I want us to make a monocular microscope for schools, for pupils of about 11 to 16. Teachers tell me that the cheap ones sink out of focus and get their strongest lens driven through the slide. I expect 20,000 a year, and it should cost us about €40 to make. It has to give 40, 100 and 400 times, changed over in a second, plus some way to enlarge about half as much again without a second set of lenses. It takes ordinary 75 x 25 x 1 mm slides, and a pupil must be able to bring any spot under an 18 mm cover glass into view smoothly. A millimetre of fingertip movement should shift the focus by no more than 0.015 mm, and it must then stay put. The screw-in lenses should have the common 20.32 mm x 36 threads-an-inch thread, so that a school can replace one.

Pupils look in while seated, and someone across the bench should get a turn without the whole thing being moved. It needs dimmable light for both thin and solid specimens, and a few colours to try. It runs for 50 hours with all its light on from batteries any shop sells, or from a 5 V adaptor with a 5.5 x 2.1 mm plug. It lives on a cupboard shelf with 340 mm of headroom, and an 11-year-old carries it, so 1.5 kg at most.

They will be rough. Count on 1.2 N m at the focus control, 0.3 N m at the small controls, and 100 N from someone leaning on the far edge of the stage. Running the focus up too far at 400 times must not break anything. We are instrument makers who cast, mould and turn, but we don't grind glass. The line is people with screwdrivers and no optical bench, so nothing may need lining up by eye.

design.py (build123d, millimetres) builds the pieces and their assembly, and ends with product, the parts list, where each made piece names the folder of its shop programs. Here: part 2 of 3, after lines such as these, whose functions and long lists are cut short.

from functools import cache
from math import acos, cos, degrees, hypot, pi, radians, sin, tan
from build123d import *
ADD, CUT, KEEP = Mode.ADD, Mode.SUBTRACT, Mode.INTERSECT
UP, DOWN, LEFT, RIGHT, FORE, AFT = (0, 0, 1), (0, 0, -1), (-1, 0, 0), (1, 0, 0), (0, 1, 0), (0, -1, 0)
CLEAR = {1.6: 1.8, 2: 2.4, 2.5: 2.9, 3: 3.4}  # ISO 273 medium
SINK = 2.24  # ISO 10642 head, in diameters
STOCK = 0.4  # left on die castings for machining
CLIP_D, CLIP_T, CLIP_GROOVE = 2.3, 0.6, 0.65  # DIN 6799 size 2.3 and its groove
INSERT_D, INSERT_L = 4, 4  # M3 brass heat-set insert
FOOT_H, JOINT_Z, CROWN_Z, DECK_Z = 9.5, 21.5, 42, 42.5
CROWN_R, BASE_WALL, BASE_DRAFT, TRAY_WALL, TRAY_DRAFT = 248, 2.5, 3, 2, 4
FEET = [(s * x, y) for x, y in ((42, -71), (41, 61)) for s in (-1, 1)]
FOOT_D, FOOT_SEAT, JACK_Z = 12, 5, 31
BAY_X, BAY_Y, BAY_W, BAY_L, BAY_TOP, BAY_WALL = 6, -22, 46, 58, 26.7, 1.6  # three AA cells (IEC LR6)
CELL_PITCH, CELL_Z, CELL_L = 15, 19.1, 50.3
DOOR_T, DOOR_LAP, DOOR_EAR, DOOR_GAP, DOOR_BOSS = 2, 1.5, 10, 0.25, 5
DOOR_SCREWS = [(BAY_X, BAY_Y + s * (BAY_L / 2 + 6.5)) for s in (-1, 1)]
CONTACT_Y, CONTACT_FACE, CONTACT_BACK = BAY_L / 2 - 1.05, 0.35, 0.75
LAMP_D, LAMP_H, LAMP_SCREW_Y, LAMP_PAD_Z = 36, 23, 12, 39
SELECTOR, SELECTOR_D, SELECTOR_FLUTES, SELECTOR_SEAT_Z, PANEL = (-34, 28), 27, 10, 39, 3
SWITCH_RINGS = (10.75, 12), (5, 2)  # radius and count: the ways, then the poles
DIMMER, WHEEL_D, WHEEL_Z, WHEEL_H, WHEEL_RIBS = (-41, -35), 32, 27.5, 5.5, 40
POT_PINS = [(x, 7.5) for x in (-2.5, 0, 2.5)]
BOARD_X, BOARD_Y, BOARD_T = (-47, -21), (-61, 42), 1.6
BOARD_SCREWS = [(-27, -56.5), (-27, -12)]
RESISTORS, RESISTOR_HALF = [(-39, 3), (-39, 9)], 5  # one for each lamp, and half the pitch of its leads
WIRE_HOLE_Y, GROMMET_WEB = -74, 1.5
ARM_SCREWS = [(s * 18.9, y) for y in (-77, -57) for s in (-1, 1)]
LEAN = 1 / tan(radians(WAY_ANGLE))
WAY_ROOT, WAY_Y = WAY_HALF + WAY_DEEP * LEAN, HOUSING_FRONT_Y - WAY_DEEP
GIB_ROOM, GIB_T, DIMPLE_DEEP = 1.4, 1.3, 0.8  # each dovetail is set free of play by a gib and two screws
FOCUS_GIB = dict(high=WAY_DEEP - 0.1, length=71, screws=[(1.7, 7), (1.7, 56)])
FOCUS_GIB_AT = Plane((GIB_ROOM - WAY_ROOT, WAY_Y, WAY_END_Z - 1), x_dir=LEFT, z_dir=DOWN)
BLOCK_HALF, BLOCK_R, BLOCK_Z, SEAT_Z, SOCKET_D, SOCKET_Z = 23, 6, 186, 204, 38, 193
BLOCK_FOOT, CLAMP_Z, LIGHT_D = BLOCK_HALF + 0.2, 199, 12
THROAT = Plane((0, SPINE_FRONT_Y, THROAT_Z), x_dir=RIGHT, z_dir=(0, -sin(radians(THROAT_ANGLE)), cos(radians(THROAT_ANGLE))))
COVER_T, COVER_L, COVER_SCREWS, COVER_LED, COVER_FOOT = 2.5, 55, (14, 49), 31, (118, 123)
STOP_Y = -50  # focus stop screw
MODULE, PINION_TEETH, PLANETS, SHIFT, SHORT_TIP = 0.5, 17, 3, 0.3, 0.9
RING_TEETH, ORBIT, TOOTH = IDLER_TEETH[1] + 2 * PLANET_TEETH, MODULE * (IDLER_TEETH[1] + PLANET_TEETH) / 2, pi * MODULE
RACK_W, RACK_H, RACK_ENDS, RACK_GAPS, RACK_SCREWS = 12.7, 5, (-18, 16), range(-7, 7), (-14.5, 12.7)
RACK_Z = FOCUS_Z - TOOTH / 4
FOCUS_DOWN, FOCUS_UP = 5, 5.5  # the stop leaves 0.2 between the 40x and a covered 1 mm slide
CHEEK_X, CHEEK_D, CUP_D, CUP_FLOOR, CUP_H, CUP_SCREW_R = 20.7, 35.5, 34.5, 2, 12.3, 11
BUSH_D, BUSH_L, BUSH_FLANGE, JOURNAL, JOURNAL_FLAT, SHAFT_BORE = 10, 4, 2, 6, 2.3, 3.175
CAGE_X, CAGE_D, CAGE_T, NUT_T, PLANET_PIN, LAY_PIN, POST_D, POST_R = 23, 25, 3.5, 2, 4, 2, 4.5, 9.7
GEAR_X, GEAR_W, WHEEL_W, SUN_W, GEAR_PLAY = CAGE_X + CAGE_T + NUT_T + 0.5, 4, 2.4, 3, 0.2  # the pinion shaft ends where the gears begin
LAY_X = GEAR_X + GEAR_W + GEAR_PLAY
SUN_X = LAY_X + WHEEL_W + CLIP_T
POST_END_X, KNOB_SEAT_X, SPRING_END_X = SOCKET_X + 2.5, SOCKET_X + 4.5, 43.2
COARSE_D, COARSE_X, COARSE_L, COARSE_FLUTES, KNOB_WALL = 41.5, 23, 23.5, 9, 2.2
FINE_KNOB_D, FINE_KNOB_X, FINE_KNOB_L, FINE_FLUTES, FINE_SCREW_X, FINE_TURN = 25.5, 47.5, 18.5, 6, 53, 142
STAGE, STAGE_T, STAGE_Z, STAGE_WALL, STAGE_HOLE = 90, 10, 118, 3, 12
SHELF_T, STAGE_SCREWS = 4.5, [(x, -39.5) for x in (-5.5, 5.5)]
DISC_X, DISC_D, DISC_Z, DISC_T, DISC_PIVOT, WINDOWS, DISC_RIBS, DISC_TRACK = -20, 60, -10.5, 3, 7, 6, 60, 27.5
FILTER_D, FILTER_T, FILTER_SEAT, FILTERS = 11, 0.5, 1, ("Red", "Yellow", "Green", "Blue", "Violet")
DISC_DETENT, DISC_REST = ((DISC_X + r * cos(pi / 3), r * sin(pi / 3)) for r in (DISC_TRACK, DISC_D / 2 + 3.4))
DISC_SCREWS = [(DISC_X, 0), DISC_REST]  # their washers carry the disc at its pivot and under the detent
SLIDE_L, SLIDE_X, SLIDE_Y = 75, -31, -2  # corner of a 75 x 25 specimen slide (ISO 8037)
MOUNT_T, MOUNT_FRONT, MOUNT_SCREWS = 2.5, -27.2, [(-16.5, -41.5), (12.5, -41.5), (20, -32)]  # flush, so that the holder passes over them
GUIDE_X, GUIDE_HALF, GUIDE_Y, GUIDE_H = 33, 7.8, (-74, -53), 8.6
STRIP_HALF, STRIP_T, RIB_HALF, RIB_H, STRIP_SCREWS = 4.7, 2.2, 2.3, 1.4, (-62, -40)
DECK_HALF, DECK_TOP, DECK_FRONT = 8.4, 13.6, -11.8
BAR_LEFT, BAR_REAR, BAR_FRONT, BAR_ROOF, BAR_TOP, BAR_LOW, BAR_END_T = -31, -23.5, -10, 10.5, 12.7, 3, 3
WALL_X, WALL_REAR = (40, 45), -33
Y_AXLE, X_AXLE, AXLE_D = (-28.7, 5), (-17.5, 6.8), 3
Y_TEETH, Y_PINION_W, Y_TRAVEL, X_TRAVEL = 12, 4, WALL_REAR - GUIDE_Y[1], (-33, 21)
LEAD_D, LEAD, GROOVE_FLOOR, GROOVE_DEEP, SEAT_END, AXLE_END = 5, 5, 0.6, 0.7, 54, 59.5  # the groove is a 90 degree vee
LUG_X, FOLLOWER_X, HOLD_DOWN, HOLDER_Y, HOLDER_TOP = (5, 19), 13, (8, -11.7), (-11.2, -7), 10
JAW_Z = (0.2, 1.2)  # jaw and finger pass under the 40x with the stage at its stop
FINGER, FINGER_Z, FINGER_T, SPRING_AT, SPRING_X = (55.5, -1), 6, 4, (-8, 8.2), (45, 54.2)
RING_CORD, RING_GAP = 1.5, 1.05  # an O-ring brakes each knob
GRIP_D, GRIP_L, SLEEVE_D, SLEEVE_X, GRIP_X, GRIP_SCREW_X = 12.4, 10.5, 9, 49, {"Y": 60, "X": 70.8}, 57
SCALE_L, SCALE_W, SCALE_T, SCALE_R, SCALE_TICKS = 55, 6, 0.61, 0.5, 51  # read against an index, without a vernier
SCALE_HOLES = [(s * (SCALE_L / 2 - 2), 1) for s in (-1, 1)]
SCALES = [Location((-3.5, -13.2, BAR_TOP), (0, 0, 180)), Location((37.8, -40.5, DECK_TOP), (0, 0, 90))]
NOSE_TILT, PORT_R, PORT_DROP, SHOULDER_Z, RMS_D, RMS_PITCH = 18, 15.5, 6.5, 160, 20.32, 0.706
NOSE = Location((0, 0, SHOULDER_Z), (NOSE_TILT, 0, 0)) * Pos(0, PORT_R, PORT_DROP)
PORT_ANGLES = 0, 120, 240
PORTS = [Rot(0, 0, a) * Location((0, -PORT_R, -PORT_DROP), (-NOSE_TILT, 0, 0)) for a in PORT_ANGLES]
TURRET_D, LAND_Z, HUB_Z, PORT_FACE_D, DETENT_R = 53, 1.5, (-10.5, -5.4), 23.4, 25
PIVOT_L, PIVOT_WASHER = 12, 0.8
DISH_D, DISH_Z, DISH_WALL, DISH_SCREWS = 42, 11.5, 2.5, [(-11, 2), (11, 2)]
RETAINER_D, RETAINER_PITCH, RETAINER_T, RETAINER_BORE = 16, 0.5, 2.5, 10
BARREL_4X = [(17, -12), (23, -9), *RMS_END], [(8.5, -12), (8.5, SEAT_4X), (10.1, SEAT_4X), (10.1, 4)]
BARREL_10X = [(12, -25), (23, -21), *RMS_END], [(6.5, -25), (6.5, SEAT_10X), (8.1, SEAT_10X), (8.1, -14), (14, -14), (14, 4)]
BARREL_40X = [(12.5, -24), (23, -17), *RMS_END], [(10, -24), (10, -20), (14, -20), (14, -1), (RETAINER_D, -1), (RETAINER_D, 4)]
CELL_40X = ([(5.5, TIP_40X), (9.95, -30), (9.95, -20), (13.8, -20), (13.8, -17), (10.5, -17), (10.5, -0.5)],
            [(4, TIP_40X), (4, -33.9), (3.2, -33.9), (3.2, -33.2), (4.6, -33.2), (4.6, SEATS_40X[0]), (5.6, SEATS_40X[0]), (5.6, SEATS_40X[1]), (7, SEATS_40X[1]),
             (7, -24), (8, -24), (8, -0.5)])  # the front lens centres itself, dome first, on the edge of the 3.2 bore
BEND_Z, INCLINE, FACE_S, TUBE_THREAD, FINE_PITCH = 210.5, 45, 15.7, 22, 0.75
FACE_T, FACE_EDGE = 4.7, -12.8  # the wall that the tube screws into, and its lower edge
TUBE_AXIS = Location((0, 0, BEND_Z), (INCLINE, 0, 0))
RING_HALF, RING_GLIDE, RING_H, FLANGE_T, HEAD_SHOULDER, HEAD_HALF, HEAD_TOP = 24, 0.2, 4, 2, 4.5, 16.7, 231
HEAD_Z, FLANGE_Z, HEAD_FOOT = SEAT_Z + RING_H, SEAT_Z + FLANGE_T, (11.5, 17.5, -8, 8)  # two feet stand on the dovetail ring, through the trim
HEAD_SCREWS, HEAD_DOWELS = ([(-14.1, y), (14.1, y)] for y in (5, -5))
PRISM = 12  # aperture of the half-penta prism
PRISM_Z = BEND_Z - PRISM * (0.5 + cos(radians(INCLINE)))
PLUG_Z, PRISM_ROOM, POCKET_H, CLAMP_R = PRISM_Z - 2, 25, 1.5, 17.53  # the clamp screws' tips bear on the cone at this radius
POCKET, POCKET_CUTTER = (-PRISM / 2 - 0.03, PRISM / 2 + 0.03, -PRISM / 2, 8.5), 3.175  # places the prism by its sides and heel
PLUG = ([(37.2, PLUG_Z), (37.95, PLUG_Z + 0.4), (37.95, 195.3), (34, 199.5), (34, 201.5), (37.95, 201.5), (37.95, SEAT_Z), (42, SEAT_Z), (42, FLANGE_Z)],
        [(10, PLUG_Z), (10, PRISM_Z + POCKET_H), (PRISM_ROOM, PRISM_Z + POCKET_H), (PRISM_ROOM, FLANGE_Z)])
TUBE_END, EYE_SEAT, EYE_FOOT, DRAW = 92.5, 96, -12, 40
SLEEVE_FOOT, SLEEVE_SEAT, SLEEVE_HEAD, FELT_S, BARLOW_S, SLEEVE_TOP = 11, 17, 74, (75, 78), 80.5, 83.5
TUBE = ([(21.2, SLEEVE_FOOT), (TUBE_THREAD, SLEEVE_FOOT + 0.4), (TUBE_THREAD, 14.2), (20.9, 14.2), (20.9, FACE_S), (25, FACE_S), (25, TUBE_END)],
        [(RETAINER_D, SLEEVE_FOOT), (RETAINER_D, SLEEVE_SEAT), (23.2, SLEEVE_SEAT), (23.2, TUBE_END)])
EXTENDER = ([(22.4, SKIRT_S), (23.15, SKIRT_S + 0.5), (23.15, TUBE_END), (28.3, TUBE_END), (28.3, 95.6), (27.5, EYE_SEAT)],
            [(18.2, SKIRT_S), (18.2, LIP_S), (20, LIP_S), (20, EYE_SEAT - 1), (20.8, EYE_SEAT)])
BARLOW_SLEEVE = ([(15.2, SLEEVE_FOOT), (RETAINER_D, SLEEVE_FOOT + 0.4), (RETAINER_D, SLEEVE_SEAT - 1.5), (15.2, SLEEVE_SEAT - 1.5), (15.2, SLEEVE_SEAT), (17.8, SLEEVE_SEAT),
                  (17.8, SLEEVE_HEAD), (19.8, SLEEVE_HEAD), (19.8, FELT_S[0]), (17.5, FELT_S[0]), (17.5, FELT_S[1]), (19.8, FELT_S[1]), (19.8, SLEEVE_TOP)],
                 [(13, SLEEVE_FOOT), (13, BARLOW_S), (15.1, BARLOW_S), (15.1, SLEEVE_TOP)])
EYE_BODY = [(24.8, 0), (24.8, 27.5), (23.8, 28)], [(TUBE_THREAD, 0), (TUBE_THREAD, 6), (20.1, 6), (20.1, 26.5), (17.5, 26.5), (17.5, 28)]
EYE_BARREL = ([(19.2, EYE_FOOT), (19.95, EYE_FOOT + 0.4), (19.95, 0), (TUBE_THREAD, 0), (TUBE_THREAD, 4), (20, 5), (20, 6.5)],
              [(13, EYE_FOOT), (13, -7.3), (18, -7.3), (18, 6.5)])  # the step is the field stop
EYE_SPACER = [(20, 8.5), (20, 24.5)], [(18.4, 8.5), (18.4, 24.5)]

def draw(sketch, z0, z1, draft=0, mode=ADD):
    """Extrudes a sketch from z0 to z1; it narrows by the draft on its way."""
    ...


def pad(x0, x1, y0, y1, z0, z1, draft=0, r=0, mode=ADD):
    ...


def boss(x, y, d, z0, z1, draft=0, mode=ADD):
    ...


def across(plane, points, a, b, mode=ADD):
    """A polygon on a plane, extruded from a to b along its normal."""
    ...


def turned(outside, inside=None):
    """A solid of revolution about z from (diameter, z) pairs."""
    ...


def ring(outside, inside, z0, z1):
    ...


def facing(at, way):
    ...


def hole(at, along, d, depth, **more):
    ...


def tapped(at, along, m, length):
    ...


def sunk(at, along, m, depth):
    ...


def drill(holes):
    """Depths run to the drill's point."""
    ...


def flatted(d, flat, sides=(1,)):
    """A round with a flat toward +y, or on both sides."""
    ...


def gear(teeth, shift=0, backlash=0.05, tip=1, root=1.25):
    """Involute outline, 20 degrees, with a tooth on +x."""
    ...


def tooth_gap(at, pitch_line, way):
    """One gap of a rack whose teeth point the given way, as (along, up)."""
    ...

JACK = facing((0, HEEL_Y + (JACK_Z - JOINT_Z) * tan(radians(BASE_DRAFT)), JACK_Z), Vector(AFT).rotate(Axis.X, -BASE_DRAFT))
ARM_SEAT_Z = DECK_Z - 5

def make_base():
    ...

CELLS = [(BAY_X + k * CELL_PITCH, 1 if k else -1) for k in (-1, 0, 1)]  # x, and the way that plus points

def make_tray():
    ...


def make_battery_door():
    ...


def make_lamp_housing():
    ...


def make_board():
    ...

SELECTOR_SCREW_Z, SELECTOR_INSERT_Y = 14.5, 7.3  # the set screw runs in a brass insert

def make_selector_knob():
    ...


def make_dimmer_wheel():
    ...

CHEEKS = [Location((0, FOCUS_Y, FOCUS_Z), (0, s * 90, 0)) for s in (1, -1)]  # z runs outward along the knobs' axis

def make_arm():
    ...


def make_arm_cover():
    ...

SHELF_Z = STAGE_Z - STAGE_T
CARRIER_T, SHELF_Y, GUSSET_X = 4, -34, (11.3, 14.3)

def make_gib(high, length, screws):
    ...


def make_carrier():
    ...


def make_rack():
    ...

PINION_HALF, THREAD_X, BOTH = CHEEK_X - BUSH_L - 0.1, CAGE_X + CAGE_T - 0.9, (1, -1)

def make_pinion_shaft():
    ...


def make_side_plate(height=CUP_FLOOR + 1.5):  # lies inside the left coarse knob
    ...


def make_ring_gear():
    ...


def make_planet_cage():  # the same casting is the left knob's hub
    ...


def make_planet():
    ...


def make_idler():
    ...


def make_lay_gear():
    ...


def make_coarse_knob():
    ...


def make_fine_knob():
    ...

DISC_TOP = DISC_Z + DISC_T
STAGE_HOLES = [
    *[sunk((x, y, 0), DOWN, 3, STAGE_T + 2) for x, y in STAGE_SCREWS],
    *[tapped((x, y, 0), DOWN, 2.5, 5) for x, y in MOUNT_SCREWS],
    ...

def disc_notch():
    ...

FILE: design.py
def stage_casting():
    half = STAGE / 2
    with BuildPart() as room:
        pad(2.5 - half, half - 2.5, 2.5 - half, half - 2.5, -STAGE_T, -STAGE_WALL, 3, 2)
        fillet(room.faces().sort_by(Axis.Z)[-1].edges(), 1)
    with BuildPart() as stage:
        pad(-half - 0.1, half + 0.1, -half - 0.1, half + 0.1, -STAGE_T, STOCK, 1.5, 1.5)
        chamfer(stage.faces().sort_by(Axis.Z)[-1].edges(), 1)  # jaw and finger ride back on over it
        add([room.part, disc_notch()], mode=CUT)
        for x, _ in STAGE_SCREWS:  # feet on the carrier's shelf, and their ribs
            pad(x - 3.7, x + 3.7, 1 - half, SHELF_Y, -STAGE_WALL, -STAGE_T, 2, 1)
            pad(x - 2.2, x + 2.2, SHELF_Y - 2, -8, -STAGE_WALL, DISC_TOP + 0.7, 2, 1)
        for x, y in MOUNT_SCREWS:
            boss(x, y, 5.6, -STAGE_WALL, 2 - STAGE_T, 2)
        boss(*DISC_DETENT, 6.5, -STAGE_WALL, DISC_TOP + 0.3, 2)
        boss(*DISC_REST, 6.5, -STAGE_WALL, DISC_Z, 2)
        boss(DISC_X, 0, 10, -STAGE_WALL, DISC_TOP + 0.3, 2)
        boss(DISC_X, 0, DISC_PIVOT - 0.2, DISC_TOP + 0.3, DISC_Z, 1)
        for x, y in DISC_SCREWS:
            boss(x, y, 2.4, DISC_Z, DISC_Z + 5, 2, CUT)
    return stage.part


def make_stage():
    with BuildPart() as stage:
        add(stage_casting())
        pad(-50, 50, -50, 50, 0, 1, mode=CUT)
        drill(STAGE_HOLES)
    return stage.part


def make_filter_disc():
    with BuildPart() as disc:
        boss(0, 0, DISC_D, 0, DISC_T, 1)
        with PolarLocations(DISC_D / 2 + 0.4, DISC_RIBS, start_angle=180 / DISC_RIBS):
            boss(0, 0, 2, 0, DISC_T, 0, CUT)
        boss(0, 0, DISC_PIVOT, 0, DISC_T, 0, CUT)
        with PolarLocations(0, WINDOWS):
            boss(-DISC_X, 0, FILTER_D - 2, 0, DISC_T, 0, CUT)
            boss(-DISC_X, 0, FILTER_D + 0.2, 0, FILTER_SEAT, 0, CUT)
            add(turned([(0, DISC_T - 0.6), (1.2, DISC_T)]).moved(Pos(DISC_TRACK, 0)), mode=CUT)
    return disc.part


def make_filter():
    with BuildPart() as film:
        boss(0, 0, FILTER_D, 0, FILTER_T)
    return film.part


# X-Y slide holder
DECK_LOW, WAY_RELIEF = GUIDE_H, 0.5  # the deck runs on the guide's top, and the strip clears the slot's floor
STRIP_Z = DECK_LOW - STRIP_T
Y_GIB = dict(high=STRIP_T + WAY_RELIEF - 0.1, length=GUIDE_Y[1] - GUIDE_Y[0], screws=[(1.05, 3.5), (1.05, 17.5)])
Y_GIB_AT = Plane((GUIDE_X + STRIP_HALF + WAY_RELIEF * LEAN - GIB_ROOM, GUIDE_Y[1], STRIP_Z - WAY_RELIEF), x_dir=RIGHT, z_dir=AFT)
Y_RACK_X, Y_RACK_Z = (WALL_X[0] - Y_PINION_W - 0.5, WALL_X[0] - 0.3), Y_AXLE[1] - MODULE * (Y_TEETH / 2 + SHIFT)
INDEX_X, INDEX_Y = (GUIDE_X + DECK_HALF + 0.3, 44.8), (-66, -61)
MOUNT_HOLES = [*[sunk((x, y, MOUNT_T), DOWN, 2.5, 4) for x, y in MOUNT_SCREWS], *[tapped(Y_GIB_AT.from_local_coords((4.3, y, z)), LEFT, 2, 4.3) for y, z in Y_GIB["screws"]]]


def mount_casting():
    x0, x1, tips = GUIDE_X - GUIDE_HALF, GUIDE_X + GUIDE_HALF, Y_RACK_Z + SHORT_TIP * MODULE
    with BuildPart() as mount:
        pad(-30, x0 + 2, -45, -38, 0, MOUNT_T, 2, 1)
        pad(x0, Y_RACK_X[1], GUIDE_Y[1] - 1, -38.5, 0, MOUNT_T, 2)
        pad(9, Y_RACK_X[1], -40, MOUNT_FRONT, 0, MOUNT_T, 2)
        pad(Y_RACK_X[0], x1, GUIDE_Y[1] - 1, MOUNT_FRONT, tips, MOUNT_T, mode=CUT)
        for k in range(-14, 2):
            across(Plane.YZ, tooth_gap(Y_AXLE[0] + k * TOOTH, Y_RACK_Z, 1), Y_RACK_X[0], x1, CUT)
        pad(x0, x1, *GUIDE_Y, 0, GUIDE_H + STOCK, 1, 0.8)
        pad(x0 + 2.6, x1 - 2.6, GUIDE_Y[0] + 2.6, GUIDE_Y[1] - 2.6, 0, 2.8, 3, 1, CUT)
        pad(x1 - 1, INDEX_X[1], INDEX_Y[0], GUIDE_Y[1] + 0.1, 0, 4, 1)  # its front face is the rear stop
        pad(*INDEX_X, *INDEX_Y, 0, DECK_TOP + SCALE_T, 1)  # index of the Y scale, and front stop
        across(Plane.YZ, [(-65.1, DECK_TOP + 1), (-63.5, DECK_TOP + 0.1), (-61.9, DECK_TOP + 1)], INDEX_X[0] - 0.2, INDEX_X[1], CUT)
    return mount.part


def strip_section(relief=0, gib=GIB_ROOM):
    rib, floor = RIB_HALF + relief, STRIP_Z - relief
    side = lambda half: [(rib, floor - RIB_H), (rib, floor), (half + relief * LEAN, floor), (half - STRIP_T * LEAN, DECK_LOW)]
    return [(GUIDE_X + x, z) for x, z in side(STRIP_HALF - gib)] + [(GUIDE_X - x, z) for x, z in side(STRIP_HALF)[::-1]]


def make_mount():
    with BuildPart() as mount:
        add(mount_casting())
        pad(20, INDEX_X[0] - 0.2, -80, -45, GUIDE_H, GUIDE_H + 1, mode=CUT)
        across(Plane.XZ, strip_section(WAY_RELIEF, 0), -GUIDE_Y[1], -GUIDE_Y[0], CUT)
        drill(MOUNT_HOLES)
    return mount.part


STRIP_HOLES = [tapped((GUIDE_X, y, DECK_LOW), DOWN, 2, 4.6) for y in STRIP_SCREWS]


def make_dovetail_strip():
    with BuildPart() as strip:
        across(Plane.XZ, strip_section(), -WALL_REAR, -GUIDE_Y[0])
        drill(STRIP_HOLES)
    return strip.part


Y_SLIDE_HOLES = [
    *[sunk((GUIDE_X, y, DECK_TOP), DOWN, 2, 7) for y in STRIP_SCREWS],
    *[tapped((place * Pos(at)).position, DOWN, 1.6, deep) for place, deep in zip(SCALES, (3, 4)) for at in SCALE_HOLES],
    *[hole((WALL_X[1], *axle), LEFT, 4.8, 8, ream=LEAD_D) for axle in (Y_AXLE, X_AXLE)],
    hole((BAR_LEFT, *X_AXLE), RIGHT, 2.8, 5.5, ream=AXLE_D),
]


def screw_room():
    with BuildPart() as room:
        pad(BAR_LEFT + BAR_END_T, WALL_X[0], BAR_REAR + 2.2, -5, DECK_LOW, BAR_ROOF, 2)
        pad(BAR_LEFT - 2, WALL_X[1], DECK_FRONT, -4, DECK_LOW, BAR_ROOF, 2)  # the roof reaches over the holder's bar
    return room.part


def y_slide_casting():
    x0, x1 = GUIDE_X - DECK_HALF, GUIDE_X + DECK_HALF
    with BuildPart() as slide:
        pad(x0, x1, GUIDE_Y[0], DECK_FRONT, DECK_LOW, DECK_TOP, 1.5, 0.6)
        pad(x1 - 1, x1 + 1.8, GUIDE_Y[0], INDEX_Y[0], DECK_LOW, DECK_LOW + 2.5, 1.5)  # meets the index post
        pad(BAR_LEFT, x1, BAR_REAR, BAR_FRONT, DECK_LOW, BAR_TOP, 1.5, 0.6)
        pad(*WALL_X, WALL_REAR, DECK_FRONT, DECK_LOW, BAR_TOP - 1, 1.5, 0.6)
        add(screw_room(), mode=CUT)
        pad(BAR_LEFT, WALL_X[0] + 1, BAR_REAR, BAR_REAR + 2.2, DECK_LOW, BAR_LOW, 1.5, 0.6)
        pad(BAR_LEFT, BAR_LEFT + BAR_END_T, BAR_REAR, DECK_FRONT, DECK_LOW, BAR_LOW, 1, 0.6)
        pad(*WALL_X, WALL_REAR, DECK_FRONT, DECK_LOW, 0.8, 1, 0.6)
    return slide.part


def make_y_slide():
    with BuildPart() as slide:
        add(y_slide_casting())
        drill(Y_SLIDE_HOLES)
    return slide.part


Y_PINION_D, AXLE_FLAT = MODULE * (Y_TEETH + 2 + 2 * SHIFT), (GRIP_SCREW_X - 2.5, 1.1)
KNOB_END = [(LEAD_D - 0.04, SEAT_END), (AXLE_D - 0.04, SEAT_END), (AXLE_D - 0.04, AXLE_END - 0.3), (2.4, AXLE_END)]  # the knob's seat, and a stub for its set screw
Y_PINION = [(Y_PINION_D, WALL_X[0] - Y_PINION_W), (Y_PINION_D, WALL_X[0]), (LEAD_D - 0.04, WALL_X[0]), *KNOB_END]


def make_y_pinion():
    with BuildPart() as pinion:
        add(turned(Y_PINION[2:]))
        draw(gear(Y_TEETH, SHIFT), WALL_X[0] - Y_PINION_W, WALL_X[0])
        pad(-2, 2, AXLE_FLAT[1], 2, AXLE_FLAT[0], AXLE_END, mode=CUT)
    return pinion.part


CENTRE, LAND_R = 1.2, LEAD_D / 2 - 0.02  # depth of the 60 degree centre hole; radius between the grooves
HELIX_ENDS, HELIX_TURNS, CLIP_X = (BAR_LEFT + BAR_END_T + 0.3, FOLLOWER_X + 4.5 * LEAD), 14, BAR_LEFT - CLIP_T  # the groove passes the follower ball on -x
LEAD_SCREW = [(AXLE_D - 0.04, CLIP_X - 1.2), (AXLE_D - 0.04, CLIP_X), (CLIP_D, CLIP_X), (CLIP_D, CLIP_X + CLIP_GROOVE), (AXLE_D - 0.04, CLIP_X + CLIP_GROOVE),
              (AXLE_D - 0.04, HELIX_ENDS[0]), (2 * LAND_R, HELIX_ENDS[0]), *KNOB_END]

def make_lead_screw():  # a sprung ball follows it without backlash, and clicks over at about 8 N against a stop
    root, left, half = LAND_R - GROOVE_DEEP, LEAD_SCREW[0][1], GROOVE_FLOOR / 2
    with BuildPart() as turn:
        with BuildSketch(Plane.XZ):
            Polygon((root, -half), (root + 1, -half - 1), (root + 1, half + 1), (root, half), align=None)
        sweep(path=Edge.make_helix(LEAD, LEAD, root), is_frenet=True)
    with BuildPart() as screw:
        add(turned(LEAD_SCREW, [(2 * CENTRE * tan(pi / 6), left), (0, left + CENTRE), (0, AXLE_END)]))
        for k in range(1, HELIX_TURNS + 1):
            add(turn.part.moved(Pos(0, 0, HELIX_ENDS[1] - k * LEAD)), mode=CUT)
        pad(-2, 2, AXLE_FLAT[1], 2, AXLE_FLAT[0], AXLE_END, mode=CUT)
    return screw.part


POST_THREAD, HOUSING_END = 4.8, SPRING_X[1] - 2.3

HOLDER_HOLES = [
    hole((LUG_X[1], *X_AXLE), LEFT, 4.8, 17, ream=LEAD_D),
    tapped((FOLLOWER_X, HOLDER_Y[1], X_AXLE[1]), AFT, 4, 10),
    tapped((*HOLD_DOWN, BAR_LOW), UP, 3, 8.4),  # its screw bears on the roof and keeps the glide on the stage
    hole((HOUSING_END, *SPRING_AT), LEFT, 3.1, 7.4),
    tapped((*FINGER, FINGER_Z), DOWN, 2.5, 6),
]


def jaw_stock():
    """The glide, which always lies on the stage and places the slide's long edge, and the jaw for its end."""
    with BuildPart() as jaws:
        pad(SLIDE_X - 5, SLIDE_X + SLIDE_L - 2, SLIDE_Y - 4, SLIDE_Y, BAR_LOW, 0, 1)
        pad(SLIDE_X - 5, SLIDE_X, SLIDE_Y - 3, SLIDE_Y + 14, BAR_LOW, JAW_Z[0], 1)
    return jaws.part


def holder_casting():
    y0, y1 = HOLDER_Y
    with BuildPart() as holder:
        add(jaw_stock())
        pad(SLIDE_X - 5, SLIDE_X + SLIDE_L - 2, y1 - 1, SLIDE_Y - 2, BAR_LOW, 4.5, 1)
        across(Plane.YZ, [(SLIDE_Y - 3, 4.6), (SLIDE_Y - 1.5, JAW_Z[1]), (20, JAW_Z[1]), (20, 4.6)], -40, 45, CUT)
        pad(SLIDE_X - 5, 45, y0, y1, BAR_LOW, HOLDER_TOP, 1, 0.6)
        pad(SPRING_X[0] - 1.7, HOUSING_END, SPRING_AT[0] - 2.5, SPRING_AT[0] + 2.5, BAR_LOW, BAR_ROOF - 0.2, 1, 0.6)  # houses the finger's spring
        pad(HOUSING_END - 1, FINGER[0] + 3.2, SPRING_AT[0] - 2.4, FINGER[1] - 1, BAR_LOW, FINGER_Z, 2, 1)
        boss(*FINGER, 6.4, BAR_LOW, FINGER_Z, 2)
        boss(*FINGER, 6, BAR_LOW, FINGER_Z - POST_THREAD - 0.2, 2)
        pad(FINGER[0] + 1.3, FINGER[0] + 3, SPRING_AT[0] + 1.8, FINGER[1] - 3.5, FINGER_Z, FINGER_Z + 2, 2)  # the finger's tail shuts against it
        pad(*LUG_X, BAR_REAR + 2.6, y1 - 1, BAR_LOW, BAR_ROOF - 0.3, 1, 0.6)
        across(Plane.XY, [(1.2, y1 - 0.3), (2.5, BAR_FRONT + 0.3), (3.8, y1 - 0.3)], HOLDER_TOP, BAR_TOP - 0.7)  # pointer of the X scale
    return holder.part


def make_holder():
    with BuildPart() as holder:
        add(holder_casting())
        drill(HOLDER_HOLES)
    return holder.part


FINGER_TAIL, FINGER_KNEE, BLADE_W = 9, (4.3, 3.6), 3.2
LEVER = [(2, 0), (4.4, 0), (4.5, 3.9), (9.7, 9), (9.6, 12.6), (3, 6.8), (2.9, 3.8), (2.1, 3.8)]


def blade_stock(z):
    with BuildSketch() as plan:
        with BuildLine(mode=Mode.PRIVATE) as path:
            ThreePointArc(FINGER_KNEE, (1.5, 15.5), (-9.2, 22.2))
        SlotArc(path.wire(), BLADE_W)
        with Locations((-11.8, 23.3)):  # the toe catches the slide's free corner
            SlotOverall(9, 2.4, rotation=-45)
    with BuildPart() as blade:
        draw(plan.sketch, 0, z, 1)
    return blade.part


def make_finger():
    low, high = (z - FINGER_Z for z in JAW_Z)
    with BuildSketch() as bridge:
        SlotCenterPoint((FINGER_KNEE[0] / 2, FINGER_KNEE[1] / 2), FINGER_KNEE, BLADE_W - 0.4)
    with BuildPart() as lever:
        with BuildSketch(Plane.XZ) as side:
            Polygon(*LEVER, align=None)
            fillet(side.vertices().sort_by(Axis.Y)[-1], 1.5)
        extrude(amount=2, both=True)
        pad(0, 12, -1.3, 1.3, 0, 12, 1, mode=KEEP)
    with BuildPart() as finger:
        add([blade_stock(low), blade_stock(2)])
        across(Plane.YZ, [(4.5, 2.1), (11, -2.5), (17, high), (30, high), (30, 2.1)], -20, 10, CUT)
        draw(bridge.sketch, 0, 2, 1.5)
        boss(0, 0, 7, 0, FINGER_T - 0.05, 1.5)
        pad(-1.3, 1.3, -FINGER_TAIL, 0, 0, FINGER_T - 0.2, 1)  # tail for the spring
        add(lever.part)
        boss(0, 0, 3.1, FINGER_T, 0, -1, CUT)
    return finger.part


def grip_profile(name):
    """Its inner face squeezes the O-ring that brakes the knob."""
    x0, x1 = WALL_X[1] + RING_GAP, GRIP_X[name]
    outside = [(7.5, x0), (7.5, SLEEVE_X), (SLEEVE_D, SLEEVE_X), (SLEEVE_D, x1), (GRIP_D - 0.8, x1), (GRIP_D, x1 + 0.4), (GRIP_D, x1 + GRIP_L - 0.6), (GRIP_D - 1.2, x1 + GRIP_L)]
    return outside, [(LEAD_D, x0), (LEAD_D, SEAT_END + 0.8), (AXLE_D, SEAT_END + 0.8), (AXLE_D, AXLE_END + 1.5), (0, AXLE_END + 2.4), (0, x1 + GRIP_L)]


GRIP_HOLES, GRIP_RIBS = [tapped((0, SLEEVE_D / 2, GRIP_SCREW_X), AFT, 2.5, 4)], 24


def make_traverse_knob(name):
    with BuildPart() as knob:
        add(turned(*grip_profile(name)))
        with PolarLocations(0, GRIP_RIBS):  # straight knurl
            across(Plane.XY, [(GRIP_D / 2 - 0.3, 0), (GRIP_D / 2 + 0.2, -0.5), (GRIP_D / 2 + 0.2, 0.5)], GRIP_X[name], GRIP_X[name] + GRIP_L, CUT)
        drill(GRIP_HOLES)
    return knob.part


TICKS = [(k - SCALE_TICKS // 2, 2.6 if k % 10 == 0 else 2 if k % 5 == 0 else 1.3) for k in range(SCALE_TICKS)]


def make_scale():
    with BuildPart() as scale:
        pad(-SCALE_L / 2, SCALE_L / 2, -SCALE_W / 2, SCALE_W / 2, 0, SCALE_T, r=SCALE_R)
        with BuildSketch(Plane.XY.offset(SCALE_T)):
            for x, length in TICKS:
                with Locations((x, (length - SCALE_W) / 2)):
                    Rectangle(0.15, length)
        extrude(amount=-0.3, mode=CUT)
        for x, y in SCALE_HOLES:
            boss(x, y, CLEAR[1.6], 0, SCALE_T, mode=CUT)
    return scale.part


# Nosepiece
DISH_BOSS_Z = HUB_Z[1] + 0.3
DISH_HOLES = [tapped((0, 0, DISH_BOSS_Z), UP, 3, 8), tapped((0, DETENT_R, LAND_Z), UP, 4, 11)]
DISH_LIGHT_Y = (DISH_Z + PORT_DROP - 1) * tan(radians(NOSE_TILT)) - PORT_R - 0.6


def dish_casting():
    with BuildPart() as dish:
        add(turned([(TURRET_D - 0.4, LAND_Z - STOCK), (TURRET_D - 0.8, 3.5), (48.5, 7.5), (DISH_D, DISH_Z)]))
        boss(0, DETENT_R, 7.5, LAND_Z - STOCK, 10.7, 2)
        add(turned([(47.5, LAND_Z - STOCK), (47, 3), (44.5, 6), (39.5, DISH_Z - DISH_WALL)]), mode=CUT)
        boss(0, DETENT_R - 1, 6, 7, LAND_Z + 0.3, 2)
        boss(0, 0, 7.4, DISH_Z - 1, DISH_BOSS_Z - STOCK, 2)
        boss(0, 0, 2.4, DISH_BOSS_Z - STOCK, 2, 2, CUT)
        for x, y, d in [(0, DISH_LIGHT_Y, LIGHT_D), *[(x, y, 3.4) for x, y in DISH_SCREWS]]:
            boss(x, y, d + 0.2, DISH_Z - DISH_WALL, DISH_Z, 2, CUT)
    return dish.part


def make_dish():
    with BuildPart() as dish:
        add(dish_casting())
        add(ring(70, 20, 0, LAND_Z), mode=CUT)
        boss(0, 0, 10, DISH_BOSS_Z, DISH_BOSS_Z - 1, mode=CUT)
        drill(DISH_HOLES)
    return dish.part


TURRET_RIM_Z, TURRET_BORE, TURRET_RIBS, DIMPLE = -4.2, 4.03, 72, 2.4
DIMPLES = [(-DETENT_R * sin(radians(a)), DETENT_R * cos(radians(a))) for a in PORT_ANGLES]


def port_cores():
    with BuildPart() as cores:
        with PolarLocations(PORT_R - 0.7, 3, start_angle=-90):
            boss(0, 0, 15.5, LAND_Z + STOCK, HUB_Z[0] - 1, 2)
    return cores.solids()


def turret_casting():
    with BuildPart() as turret:
        add(turned([(14.4, HUB_Z[0]), (TURRET_D, TURRET_RIM_Z), (TURRET_D - 0.2, LAND_Z + STOCK)], [(0, HUB_Z[0]), (0, HUB_Z[1]), (10, HUB_Z[1]), (43.6, 0), (44, LAND_Z + STOCK)]))
        with PolarLocations(TURRET_D / 2 + 0.3, TURRET_RIBS):
            boss(0, 0, 1.4, LAND_Z + STOCK, TURRET_RIM_Z - 0.5, 1, CUT)
        add(port_cores(), mode=CUT)
    return turret.part


def make_turret():
    with BuildPart() as turret:
        add(turret_casting())
        boss(0, 0, 60, LAND_Z, LAND_Z + 1, mode=CUT)
        boss(0, 0, TURRET_BORE, HUB_Z[0], 0, mode=CUT)
        with Locations(*DIMPLES):
            add(turned([(0, LAND_Z - DIMPLE / 2), (DIMPLE, LAND_Z)]), mode=CUT)
        with Locations(*PORTS):
            add(turned([(PORT_FACE_D, -4), (PORT_FACE_D, 0), (RMS_D, 0), (RMS_D, 7)]), mode=CUT)
    return turret.part


def make_barrel_4x():
    return turned(*BARREL_4X)


def make_barrel_10x():
    return turned(*BARREL_10X)


def make_barrel_40x():
    return turned(*BARREL_40X)


def make_cell_40x():
    return turned(*CELL_40X)


RETAINER = [(RETAINER_D, 0), (RETAINER_D, RETAINER_T)], [(RETAINER_BORE, 0), (RETAINER_BORE, RETAINER_T)]
RETAINER_HOLES = [hole((x, 0, RETAINER_T), DOWN, 1, 1.6) for x in (-6.3, 6.3)]  # for a pin spanner


def make_retainer():
    with BuildPart() as retainer:
        add(turned(*RETAINER))
        drill(RETAINER_HOLES)
    return retainer.part


CELL_SPRING = dict(wire=0.8, outer=12.6, active_coils=6, free_length=23, fitted_length=18.5)
TURRET_SPRING = dict(wire=0.8, outer=6.8, active_coils=3, free_length=8.4, fitted_length=HUB_Z[0] - PIVOT_WASHER - DISH_BOSS_Z + PIVOT_L)  # 16 N
FINGER_SPRING = dict(wire=0.35, outer=2.8, active_coils=11, free_length=11.8, fitted_length=SPRING_X[1] - SPRING_X[0])
CLUTCH_SPRING = dict(wire=0.55, outer=4.6, active_coils=3.5, free_length=7.2, fitted_length=SPRING_END_X - SUN_X - SUN_W)  # 13 N
DRAG_SPRING = dict(wire=0.4, outer=4.4, active_coils=8, free_length=20.5, fitted_length=SPRING_END_X - GEAR_X - 0.5)  # 3.5 N, or 0.1 N m at the coarse knobs


def make_spring(spring):
    return ring(spring["outer"], spring["outer"] - 2 * spring["wire"], 0, spring["fitted_length"])


# Head, tube and eyepiece
HEAD_HOLES = [*[tapped((x, y, FLANGE_Z), UP, 2.5, 9) for x, y in HEAD_SCREWS], *[hole((x, y, FLANGE_Z), UP, 1.9, 6, ream=2.03) for x, y in HEAD_DOWELS]]
DOWEL_HOLES = [hole((x, y, FLANGE_Z), DOWN, 1.9, 6, ream=2) for x, y in HEAD_DOWELS]
POCKET_RELIEFS = [(s * (POCKET[1] - 1), POCKET[2] + 1) for s in BOTH]
PLUG_HOLES = [hole((x, y, PLUG_Z), UP, 2.9, 14) for x, y in HEAD_SCREWS]


def cut_tube_face(s, edge=-30):
    across(Plane(TUBE_AXIS), [(-20, edge), (20, edge), (20, 30), (-20, 30)], s, 50, CUT)


def head_room():
    with BuildPart() as room:
        pad(-11.4, 11.4, -17, 17.5, HEAD_Z, HEAD_TOP - 3.5, 2, 2)
        cut_tube_face(FACE_S - FACE_T)
        across(Plane.YZ, [(1, HEAD_TOP - 3.5), (20, HEAD_TOP - 14), (20, HEAD_TOP), (1, HEAD_TOP)], -20, 20, CUT)
    return room.part


def head_casting():
    with BuildPart() as hood:
        pad(-HEAD_HALF, HEAD_HALF, -21.5, 21.5, HEAD_Z + 2, HEAD_TOP, 2, 2)
        cut_tube_face(FACE_S + STOCK)
        across(Plane.YZ, [(2, HEAD_TOP), (23, HEAD_TOP - 11.5), (23, HEAD_TOP)], -20, 20, CUT)
        fillet([e for e in hood.edges() if e.center().Z > HEAD_TOP - 10 and e.center().Y > -3], 1.2)
    with BuildPart() as head:
        pad(-BLOCK_HALF, BLOCK_HALF, -BLOCK_HALF, BLOCK_HALF, HEAD_Z, HEAD_Z + HEAD_SHOULDER, 3, BLOCK_R)
        fillet(head.faces().sort_by(Axis.Z)[-1].edges(), 1.5)
        add(hood.part)
        with PolarLocations(0, 2):
            pad(*HEAD_FOOT, HEAD_Z, FLANGE_Z, 2, 1)
        add(head_room(), mode=CUT)
    return head.part


def make_head():
    with BuildPart() as head:
        add(head_casting())
        cut_tube_face(FACE_S, FACE_EDGE)
        with Locations(TUBE_AXIS):
            boss(0, 0, TUBE_THREAD, FACE_S - FACE_T - 1, FACE_S, mode=CUT)
        drill(HEAD_HOLES)
    return head.part


def make_head_ring():
    with BuildPart() as trim:
        pad(-RING_HALF, RING_HALF, -RING_HALF, RING_HALF, RING_GLIDE, RING_H, 1, BLOCK_R + 1)
        pad(1.8 - RING_HALF, RING_HALF - 1.8, 1.8 - RING_HALF, RING_HALF - 1.8, RING_GLIDE, FLANGE_T, 1, BLOCK_R - 1, CUT)
        boss(0, 0, PRISM_ROOM - 1.5, FLANGE_T, RING_H, 0, CUT)
        pad(-7.5, 7.5, 0, 15.5, FLANGE_T, RING_H, r=1, mode=CUT)  # passes the prism
        x, y = HEAD_FOOT[1] + 0.15, HEAD_FOOT[3] + 0.15
        pad(-x, x, -y, y, FLANGE_T, RING_H, r=1, mode=CUT)  # keys on the head's feet
    return trim.part


def make_dovetail_ring():
    with BuildPart() as plug:
        add(turned(*PLUG))
        pad(*POCKET, PRISM_Z, PRISM_Z + POCKET_H, r=POCKET_CUTTER / 2, mode=CUT)
        for x, y in POCKET_RELIEFS:
            boss(x, y, POCKET_CUTTER, PRISM_Z, PRISM_Z + POCKET_H, mode=CUT)
        drill(PLUG_HOLES + DOWEL_HOLES)
    return plug.part


def make_tube():
    return turned(*TUBE)


def make_extender():
    return turned(*EXTENDER)


SLEEVE_HOLES = [
    *[hole((0, 10, s), AFT, 1.5, 5) for s in (SLEEVE_SEAT + 1, BARLOW_S - 1.4)],  # vents, so that the extender pumps no air
    *[hole((x, 0, SLEEVE_TOP), DOWN, 1, 1.6) for x in (-8.7, 8.7)],  # for a pin spanner
]


def make_barlow_sleeve():
    with BuildPart() as sleeve:
        add(turned(*BARLOW_SLEEVE))
        drill(SLEEVE_HOLES)
    return sleeve.part


def make_eyepiece_body():
    return turned(*EYE_BODY)


EYE_BARREL_HOLES = [hole((x, 0, EYE_FOOT), UP, 1, 2.5) for x in (-8, 8)]  # for a pin spanner


def make_eyepiece_barrel():
    with BuildPart() as barrel:
        add(turned(*EYE_BARREL))
        drill(EYE_BARREL_HOLES)
    return barrel.part


def make_eyepiece_spacer():
    return turned(*EYE_SPACER)


# Bought parts
@cache
def screw(kind, d, length):
    """pan, sunk, cap or set; the head bears on z = 0."""
    shank = [(0.77 * d, -length), (d, 0.12 * d - length)]
    wide, high = {1.6: (3.2, 1.3), 2.5: (5, 2.1), 2.9: (5.5, 2.4), 3: (5.6, 2.4)}.get(d, (2 * d, 0.8 * d))
    head = {"pan": [(d, 0), (wide, 0), (wide, 0.45 * high), (0.85 * wide, 0.8 * high), (0.57 * wide, high)], "sunk": [(d, -0.62 * d), (SINK * d, 0)],
            "cap": [(d, 0), (1.8 * d, 0), (1.8 * d, d)], "set": [(d, 0)]}[kind]
    with BuildPart() as body:
        add(turned(shank + head))
        with BuildSketch(Plane.XY.offset(head[-1][1])):
            if kind == "pan":
                Rectangle(0.9 * d, 0.2 * d)
                Rectangle(0.2 * d, 0.9 * d)
            else:
                RegularPolygon({"sunk": 0.32, "cap": 0.4, "set": 0.25}[kind] * d, 6, major_radius=False)
        extrude(amount=-0.45 * d, mode=CUT)
    return body.part


def tipped_screw():
    """M3 x 5; its nylon tip ends on z = 0."""
    with BuildPart() as body:
        add([screw("set", 3, 4.25).moved(Pos(0, 0, 5)), turned([(1.25, 0), (1.5, 0.12), (1.5, 0.75)])])
    return body.part

def nut(d, flats, high):
    with BuildPart() as body:
        with BuildSketch():
            RegularPolygon(flats / 2, 6, major_radius=False)
            Circle(d / 2, mode=CUT)
        extrude(amount=high)
    return body.part


def shoulder_screw(d, length, m, thread, head_d, head_h):
    with BuildPart() as body:
        add(turned([(m, -thread), (m, 0), (d, 0), (d, length), (head_d, length), (head_d, length + head_h - 0.4), (head_d - 0.8, length + head_h)]))
        pad(-head_d, head_d, -0.4, 0.4, length + head_h, length + head_h - 1, mode=CUT)
    return body.part


def e_clip():
    with BuildPart() as clip:
        add(ring(6, CLIP_D, 0, CLIP_T))
        across(Plane.XY, [(0, 1), (-3, 1.4), (-3, -1.4), (0, -1)], 0, CLIP_T, CUT)
    return clip.part


def lens(d, edge, top, bottom=0):
    """Its lower rim lies on z = 0; top and bottom are the bulges of its faces."""
    with BuildPart() as glass:
        with BuildSketch(Plane.XZ):
            with BuildLine():
                TangentArc((0, edge + top), (d / 2, edge), tangent=(1, 0))
                Line((d / 2, edge), (d / 2, 0))
                TangentArc((0, -bottom), (d / 2, 0), tangent=(1, 0)) if bottom else Line((0, 0), (d / 2, 0))
                Line((0, -bottom), (0, edge + top))
            make_face()
        revolve(axis=Axis.Z)
    return glass.part


def plano_convex(d, r, thick):
    bulge = r - (r**2 - d**2 / 4) ** 0.5
    return lens(d, thick - bulge, bulge)


def prism():
    rise = PRISM * (1 + cos(radians(INCLINE)))
    with BuildPart() as glass:
        across(Plane.YZ, [(-PRISM / 2, 0), (PRISM / 2, 0), (rise - PRISM / 2, rise)], -PRISM / 2, PRISM / 2)
    return glass.part

def led():
    with BuildPart() as lamp:
        add(turned([(5.8, 0), (5.8, 1), (5, 1), (5, 6.1)]))
        with Locations((0, 0, 6.1)):
            Sphere(2.5)
        for x in (-1.25, 1.25):
            pad(x - 0.25, x + 0.25, -0.25, 0.25, 0, -4)
    return lamp.part


def plunger(d, length, ball, stroke):
    """The body of a ball plunger; its nose lies on z = 0."""
    lip = 0.06 * ball
    mouth = 2 * ((ball / 2) ** 2 - (ball / 2 - stroke - lip) ** 2) ** 0.5 + 0.04
    with BuildPart() as body:
        add(turned([(d, -length), (d, 0)], [(0, -length), (0, -0.6 * length), (ball + 0.1, -0.6 * length), (ball + 0.1, -lip), (mouth, -lip), (mouth, 0)]))
        pad(-d, d, -0.07 * d, 0.07 * d, -length, 0.17 * d - length, mode=CUT)
    return body.part


def plunger_ball(d, stroke):
    with BuildPart() as ball:
        with Locations((0, 0, stroke - d / 2)):
            Sphere(d / 2)
    return ball.part


def switch_body():
    with BuildPart() as body:
        add(turned([(26, -14.5), (26, -8.7), (24.4, -8.7), (24.4, 0), (10, 0), (10, 8)], [(0, -14.5), (0, -4), (6.1, -4), (6.1, 8)]))
        boss(10.5, 0, 2.8, 0, 1.8)
        for s in (-1, 1):  # clips that hold the wafer
            pad(-2.5, 2.5, 11 * s, 13 * s, -10.15, -2.9)
    return body.part


def switch_pins():
    with BuildPart() as pins:
        for r, count in SWITCH_RINGS:
            with PolarLocations(r, count, start_angle=15):
                pad(-0.25, 0.25, -0.6, 0.6, -18.3, -14.5)
    return pins.part


def pot_body():
    with BuildPart() as body:
        pad(-5.5, 5.5, -6, 8.5, 0, 5)
        boss(0, 0, 6.1, 1, 5, mode=CUT)
        for x, y in POT_PINS:
            boss(x, y, 0.8, 0, -3.5)
    return body.part


def resistor():
    """Lies along x on the board's top, z = 0."""
    with BuildPart() as body:
        add(turned([(2.5, -3.15), (2.5, 3.15)]).moved(facing((0, 0, 1.25), RIGHT)))
        pad(-RESISTOR_HALF - 0.3, RESISTOR_HALF + 0.3, -0.3, 0.3, 0.95, 1.55)
        for x in (-RESISTOR_HALF, RESISTOR_HALF):
            pad(x - 0.3, x + 0.3, -0.3, 0.3, 1.55, -3)
    return body.part


def d_shaft(z0, z1, z2):
    with BuildPart() as shaft:
        boss(0, 0, 6, z0, z1)
        draw(flatted(6, 1.5), z1, z2)
    return shaft.part


def jack():
    with BuildPart() as body:
        add(turned([(8, -12), (8, 0), (11, 0), (11, 1), (8.6, 1.3), (8.2, 2)], [(0, -12), (0, 0.5), (2, 0.2), (2, -8), (6.3, -8), (6.3, 2)]))
        for x in (-2.6, 0, 2.6):  # tags: sleeve, pin, switch
            pad(x - 0.15, x + 0.15, -0.8, 0.8, -12, -17)
    return body.part


def contact(coil):
    """A cell contact with its tab bent over the bay's roof; the cell lies toward +y."""
    roof = BAY_TOP + TRAY_WALL - CELL_Z
    with BuildPart() as part:
        pad(-4.5, 4.5, -CONTACT_BACK, -CONTACT_FACE, -5, BAY_TOP - CELL_Z)
        pad(-1.3, 1.3, -CONTACT_BACK, -CONTACT_FACE, 0, roof)
        pad(-1.3, 1.3, -CONTACT_BACK, 3.5, roof, roof + CONTACT_BACK - CONTACT_FACE)
        shape = turned([(7.5, 0), (4.5, coil)], [(6.5, 0), (3.5, coil)]) if coil else turned([(4, 0), (3, 1)])
        add(shape.moved(facing((0, -CONTACT_FACE, 0), FORE)))
    return part.part


if __name__ == "__main__":
    TABLE, right, left = Pos(0, 0, STAGE_Z), *CHEEKS
    out = lambda side, x, angle=0: side * Location((0, 0, x), (0, 0, angle))
    under = lambda x, y, z: facing((x, y, z), DOWN)
    spot = lambda place, *at: tuple((place * Pos(*at)).position)
    ports, eye, disc = [NOSE * port for port in PORTS], TUBE_AXIS * Pos(0, 0, EYE_SEAT), TABLE * Pos(DISC_X, 0, DISC_Z)
    planets = [right * Rot(0, 0, a) * Pos(ORBIT, 0, GEAR_X) for a in range(0, 360, 360 // PLANETS)]
    gibs = [(FOCUS_GIB_AT.location, FOCUS_GIB), (TABLE * Y_GIB_AT.location, Y_GIB)]
    selector_knob, spring_seat = Pos(*SELECTOR, SELECTOR_SEAT_Z + 0.5), HUB_Z[0] - PIVOT_WASHER
    fine_knobs = [out(right, FINE_KNOB_X, FINE_TURN), out(left, FINE_KNOB_X, -FINE_TURN)]
    axles = [TABLE * Location((0, y, z), (0, 90, -90)) for y, z in (Y_AXLE, X_AXLE)]
    finger, switch, pot = TABLE * Pos(*FINGER, FINGER_Z), Pos(*SELECTOR, SELECTOR_SEAT_Z - PANEL), Pos(*DIMMER, JOINT_Z)
    minus, plus = ([Location((x, BAY_Y + end * way * CONTACT_Y, CELL_Z), (0, 0, 90 + 90 * end * way)) for x, way in CELLS] for end in (-1, 1))
    windows = [disc * Rot(0, 0, 360 * k / WINDOWS) * Pos(-DISC_X, 0, FILTER_SEAT - FILTER_T) for k in range(1, WINDOWS)]
    disc_plunger, nose_plunger = TABLE * under(*DISC_DETENT, DISC_TOP + 0.1), NOSE * under(0, DETENT_R, LAND_Z + 0.05)
    follower = TABLE * facing((FOLLOWER_X, X_AXLE[0] + LAND_R + 0.1, X_AXLE[1]), AFT)
    leds = [Pos(0, 0, LAMP_PAD_Z - 1.5), THROAT.location * under(0, COVER_LED, 1)]
    foot = turned([(FOOT_D - 2.6, -FOOT_H), (FOOT_D - 1, 0.8 - FOOT_H), (FOOT_D, 0)], [(6.8, -FOOT_H), (6.8, -FOOT_SEAT), (3.3, -FOOT_SEAT), (3.3, 0)])
    cell = turned([(13.5, 0), (14.3, 0.5), (14.3, 48.6), (13.5, 49.1), (5.1, 49.1), (5.1, CELL_L)])
    bush = turned([(BUSH_D, -BUSH_L), (BUSH_D, 0), (14, 0), (14, BUSH_FLANGE)], [(JOURNAL, -BUSH_L), (JOURNAL, BUSH_FLANGE)])
    grommet = turned([(9, -GROMMET_WEB - 1.5), (9, -GROMMET_WEB), (6, -GROMMET_WEB), (6, 0), (9, 0), (9, 1.5)], [(4, -GROMMET_WEB - 1.5), (4, 1.5)])
    insert = ring(INSERT_D, 3, -INSERT_L, 0)
    dowel, cage, clip = turned([(1.6, 0), (2, 0.2), (2, 7.8), (1.6, 8)]), make_planet_cage(), e_clip()
    coarse_knob, fine_knob, planet, scale, film = make_coarse_knob(), make_fine_knob(), make_planet(), make_scale(), make_filter()
    eye_lens, spring_contact, button_contact, lamp = lens(20, 1.6, 2.58), contact(2 * CONTACT_Y - CELL_L), contact(0), led()
    assembly = Compound(children=[
        make_base(),  # Base-1
        make_tray(),  # Tray-1
        Pos(0, 0, FOOT_H) * make_battery_door(),  # Battery door-1
        *[under(x, y, FOOT_H + DOOR_T) * insert for x, y in DOOR_SCREWS],  # Door insert
        *[under(x, y, FOOT_H) * screw("pan", 3, 6) for x, y in DOOR_SCREWS],  # Door screw
        *[Pos(x, y, FOOT_H) * foot for x, y in FEET],  # Foot
        *[under(x, y, FOOT_H - FOOT_SEAT) * screw("pan", 3, 25) for x, y in FEET],  # Foot screw
        *[facing((x, BAY_Y + way * (CONTACT_Y - 0.65 - CELL_L), CELL_Z), (0, way, 0)) * cell for x, way in CELLS],  # Cell
        *[place * spring_contact for place in minus],  # Spring contact
        *[place * button_contact for place in plus],  # Button contact
        JACK * jack(),  # Jack-1
        JACK * Pos(0, 0, -BASE_WALL - 2.05) * nut(8, 10, 2),  # Jack nut-1
        Pos(0, WIRE_HOLE_Y, DECK_Z) * grommet,  # Grommet-1
        Pos(0, 0, JOINT_Z - BOARD_T) * make_board(),  # Board-1
        *[under(x, y, JOINT_Z - BOARD_T) * screw("pan", 3, 6) for x, y in BOARD_SCREWS],  # Board screw
        switch * switch_body(),  # Selector switch-1
        switch * switch_pins(),  # Selector pins-1
        switch * d_shaft(-4, 10, 20),  # Selector shaft-1
        switch * Pos(0, 0, PANEL) * nut(10, 14, 2),  # Selector nut-1
        selector_knob * make_selector_knob(),  # Selector knob-1
        selector_knob * facing((0, SELECTOR_INSERT_Y, SELECTOR_SCREW_Z), FORE) * insert,  # Selector insert-1
        selector_knob * facing((0, 1.5 + 6, SELECTOR_SCREW_Z), FORE) * screw("set", 3, 6),  # Selector screw-1
        pot * pot_body(),  # Dimmer-1
        pot * d_shaft(1, WHEEL_Z - JOINT_Z, WHEEL_Z + WHEEL_H - JOINT_Z),  # Dimmer shaft-1
        Pos(*DIMMER, WHEEL_Z) * make_dimmer_wheel(),  # Dimmer wheel-1
        *[Pos(x, y, JOINT_Z) * resistor() for x, y in RESISTORS],  # Resistor
        *[place * lamp for place in leds],  # LED
        Pos(0, 0, DECK_Z) * make_lamp_housing(),  # Lamp housing-1
        Pos(0, 0, DECK_Z + LAMP_H - 1.8) * lens(20, 1.6, 4.74),  # Collector lens-1
        *[under(0, y, LAMP_PAD_Z - 0.5) * screw("pan", 2.9, 13) for y in (-LAMP_SCREW_Y, LAMP_SCREW_Y)],  # Lamp screw
        make_arm(),  # Arm-1
        *[under(x, y, ARM_SEAT_Z) * screw("pan", 3, 12) for x, y in ARM_SCREWS],  # Arm screw
        make_arm_cover(),  # Arm cover-1
        *[THROAT.location * under(0, y, -COVER_T) * screw("pan", 2.5, 8) for y in COVER_SCREWS],  # Cover screw
        Pos(0, STOP_Y, SHELF_Z + FOCUS_UP) * turned([(2.3, 0), (3, 0.4), (3, 14), (8, 14), (8, 17)]),  # Stop screw-1
        Pos(0, STOP_Y, COVER_FOOT[1]) * nut(3, 5.5, 2.4),  # Stop nut-1
        make_carrier(),  # Carrier-1
        gibs[0][0] * make_gib(**FOCUS_GIB),  # Focus gib-1
        gibs[1][0] * make_gib(**Y_GIB),  # Y gib-1
        *[place * facing((GIB_T - y * LEAN - DIMPLE_DEEP + 3.46, y, z), RIGHT) * screw("set", 2, 3) for place, gib in gibs for y, z in gib["screws"]],  # Gib screw
        Pos(0, WAY_Y, RACK_Z) * make_rack(),  # Rack-1
        *[facing((0, WAY_Y + CARRIER_T, RACK_Z + z), FORE) * screw("pan", 2.5, 8) for z in RACK_SCREWS],  # Rack screw
        right * make_pinion_shaft(),  # Pinion shaft-1
        *[out(side, CHEEK_X) * bush for side in CHEEKS],  # Bush
        out(right, CHEEK_X) * make_ring_gear(),  # Ring gear-1
        out(left, CHEEK_X) * make_side_plate(),  # Side plate-1
        *[side * Pos(x, 0, CHEEK_X + CUP_FLOOR) * screw("sunk", 2.5, 6) for side in CHEEKS for x in (-CUP_SCREW_R, CUP_SCREW_R)],  # Cheek screw
        out(right, CAGE_X) * cage,  # Planet cage-1
        out(left, CAGE_X) * cage,  # Knob hub-1
        *[out(side, CAGE_X + CAGE_T) * nut(JOURNAL, 8, NUT_T) for side in CHEEKS],  # Hub nut
        *[place * planet for place in planets],  # Planet
        out(right, LAY_X) * make_idler(),  # Idler-1
        right * Pos(ORBIT, 0, SUN_X + 0.3) * make_lay_gear(),  # Lay gear-1
        *[out(side, COARSE_X) * coarse_knob for side in CHEEKS],  # Coarse knob
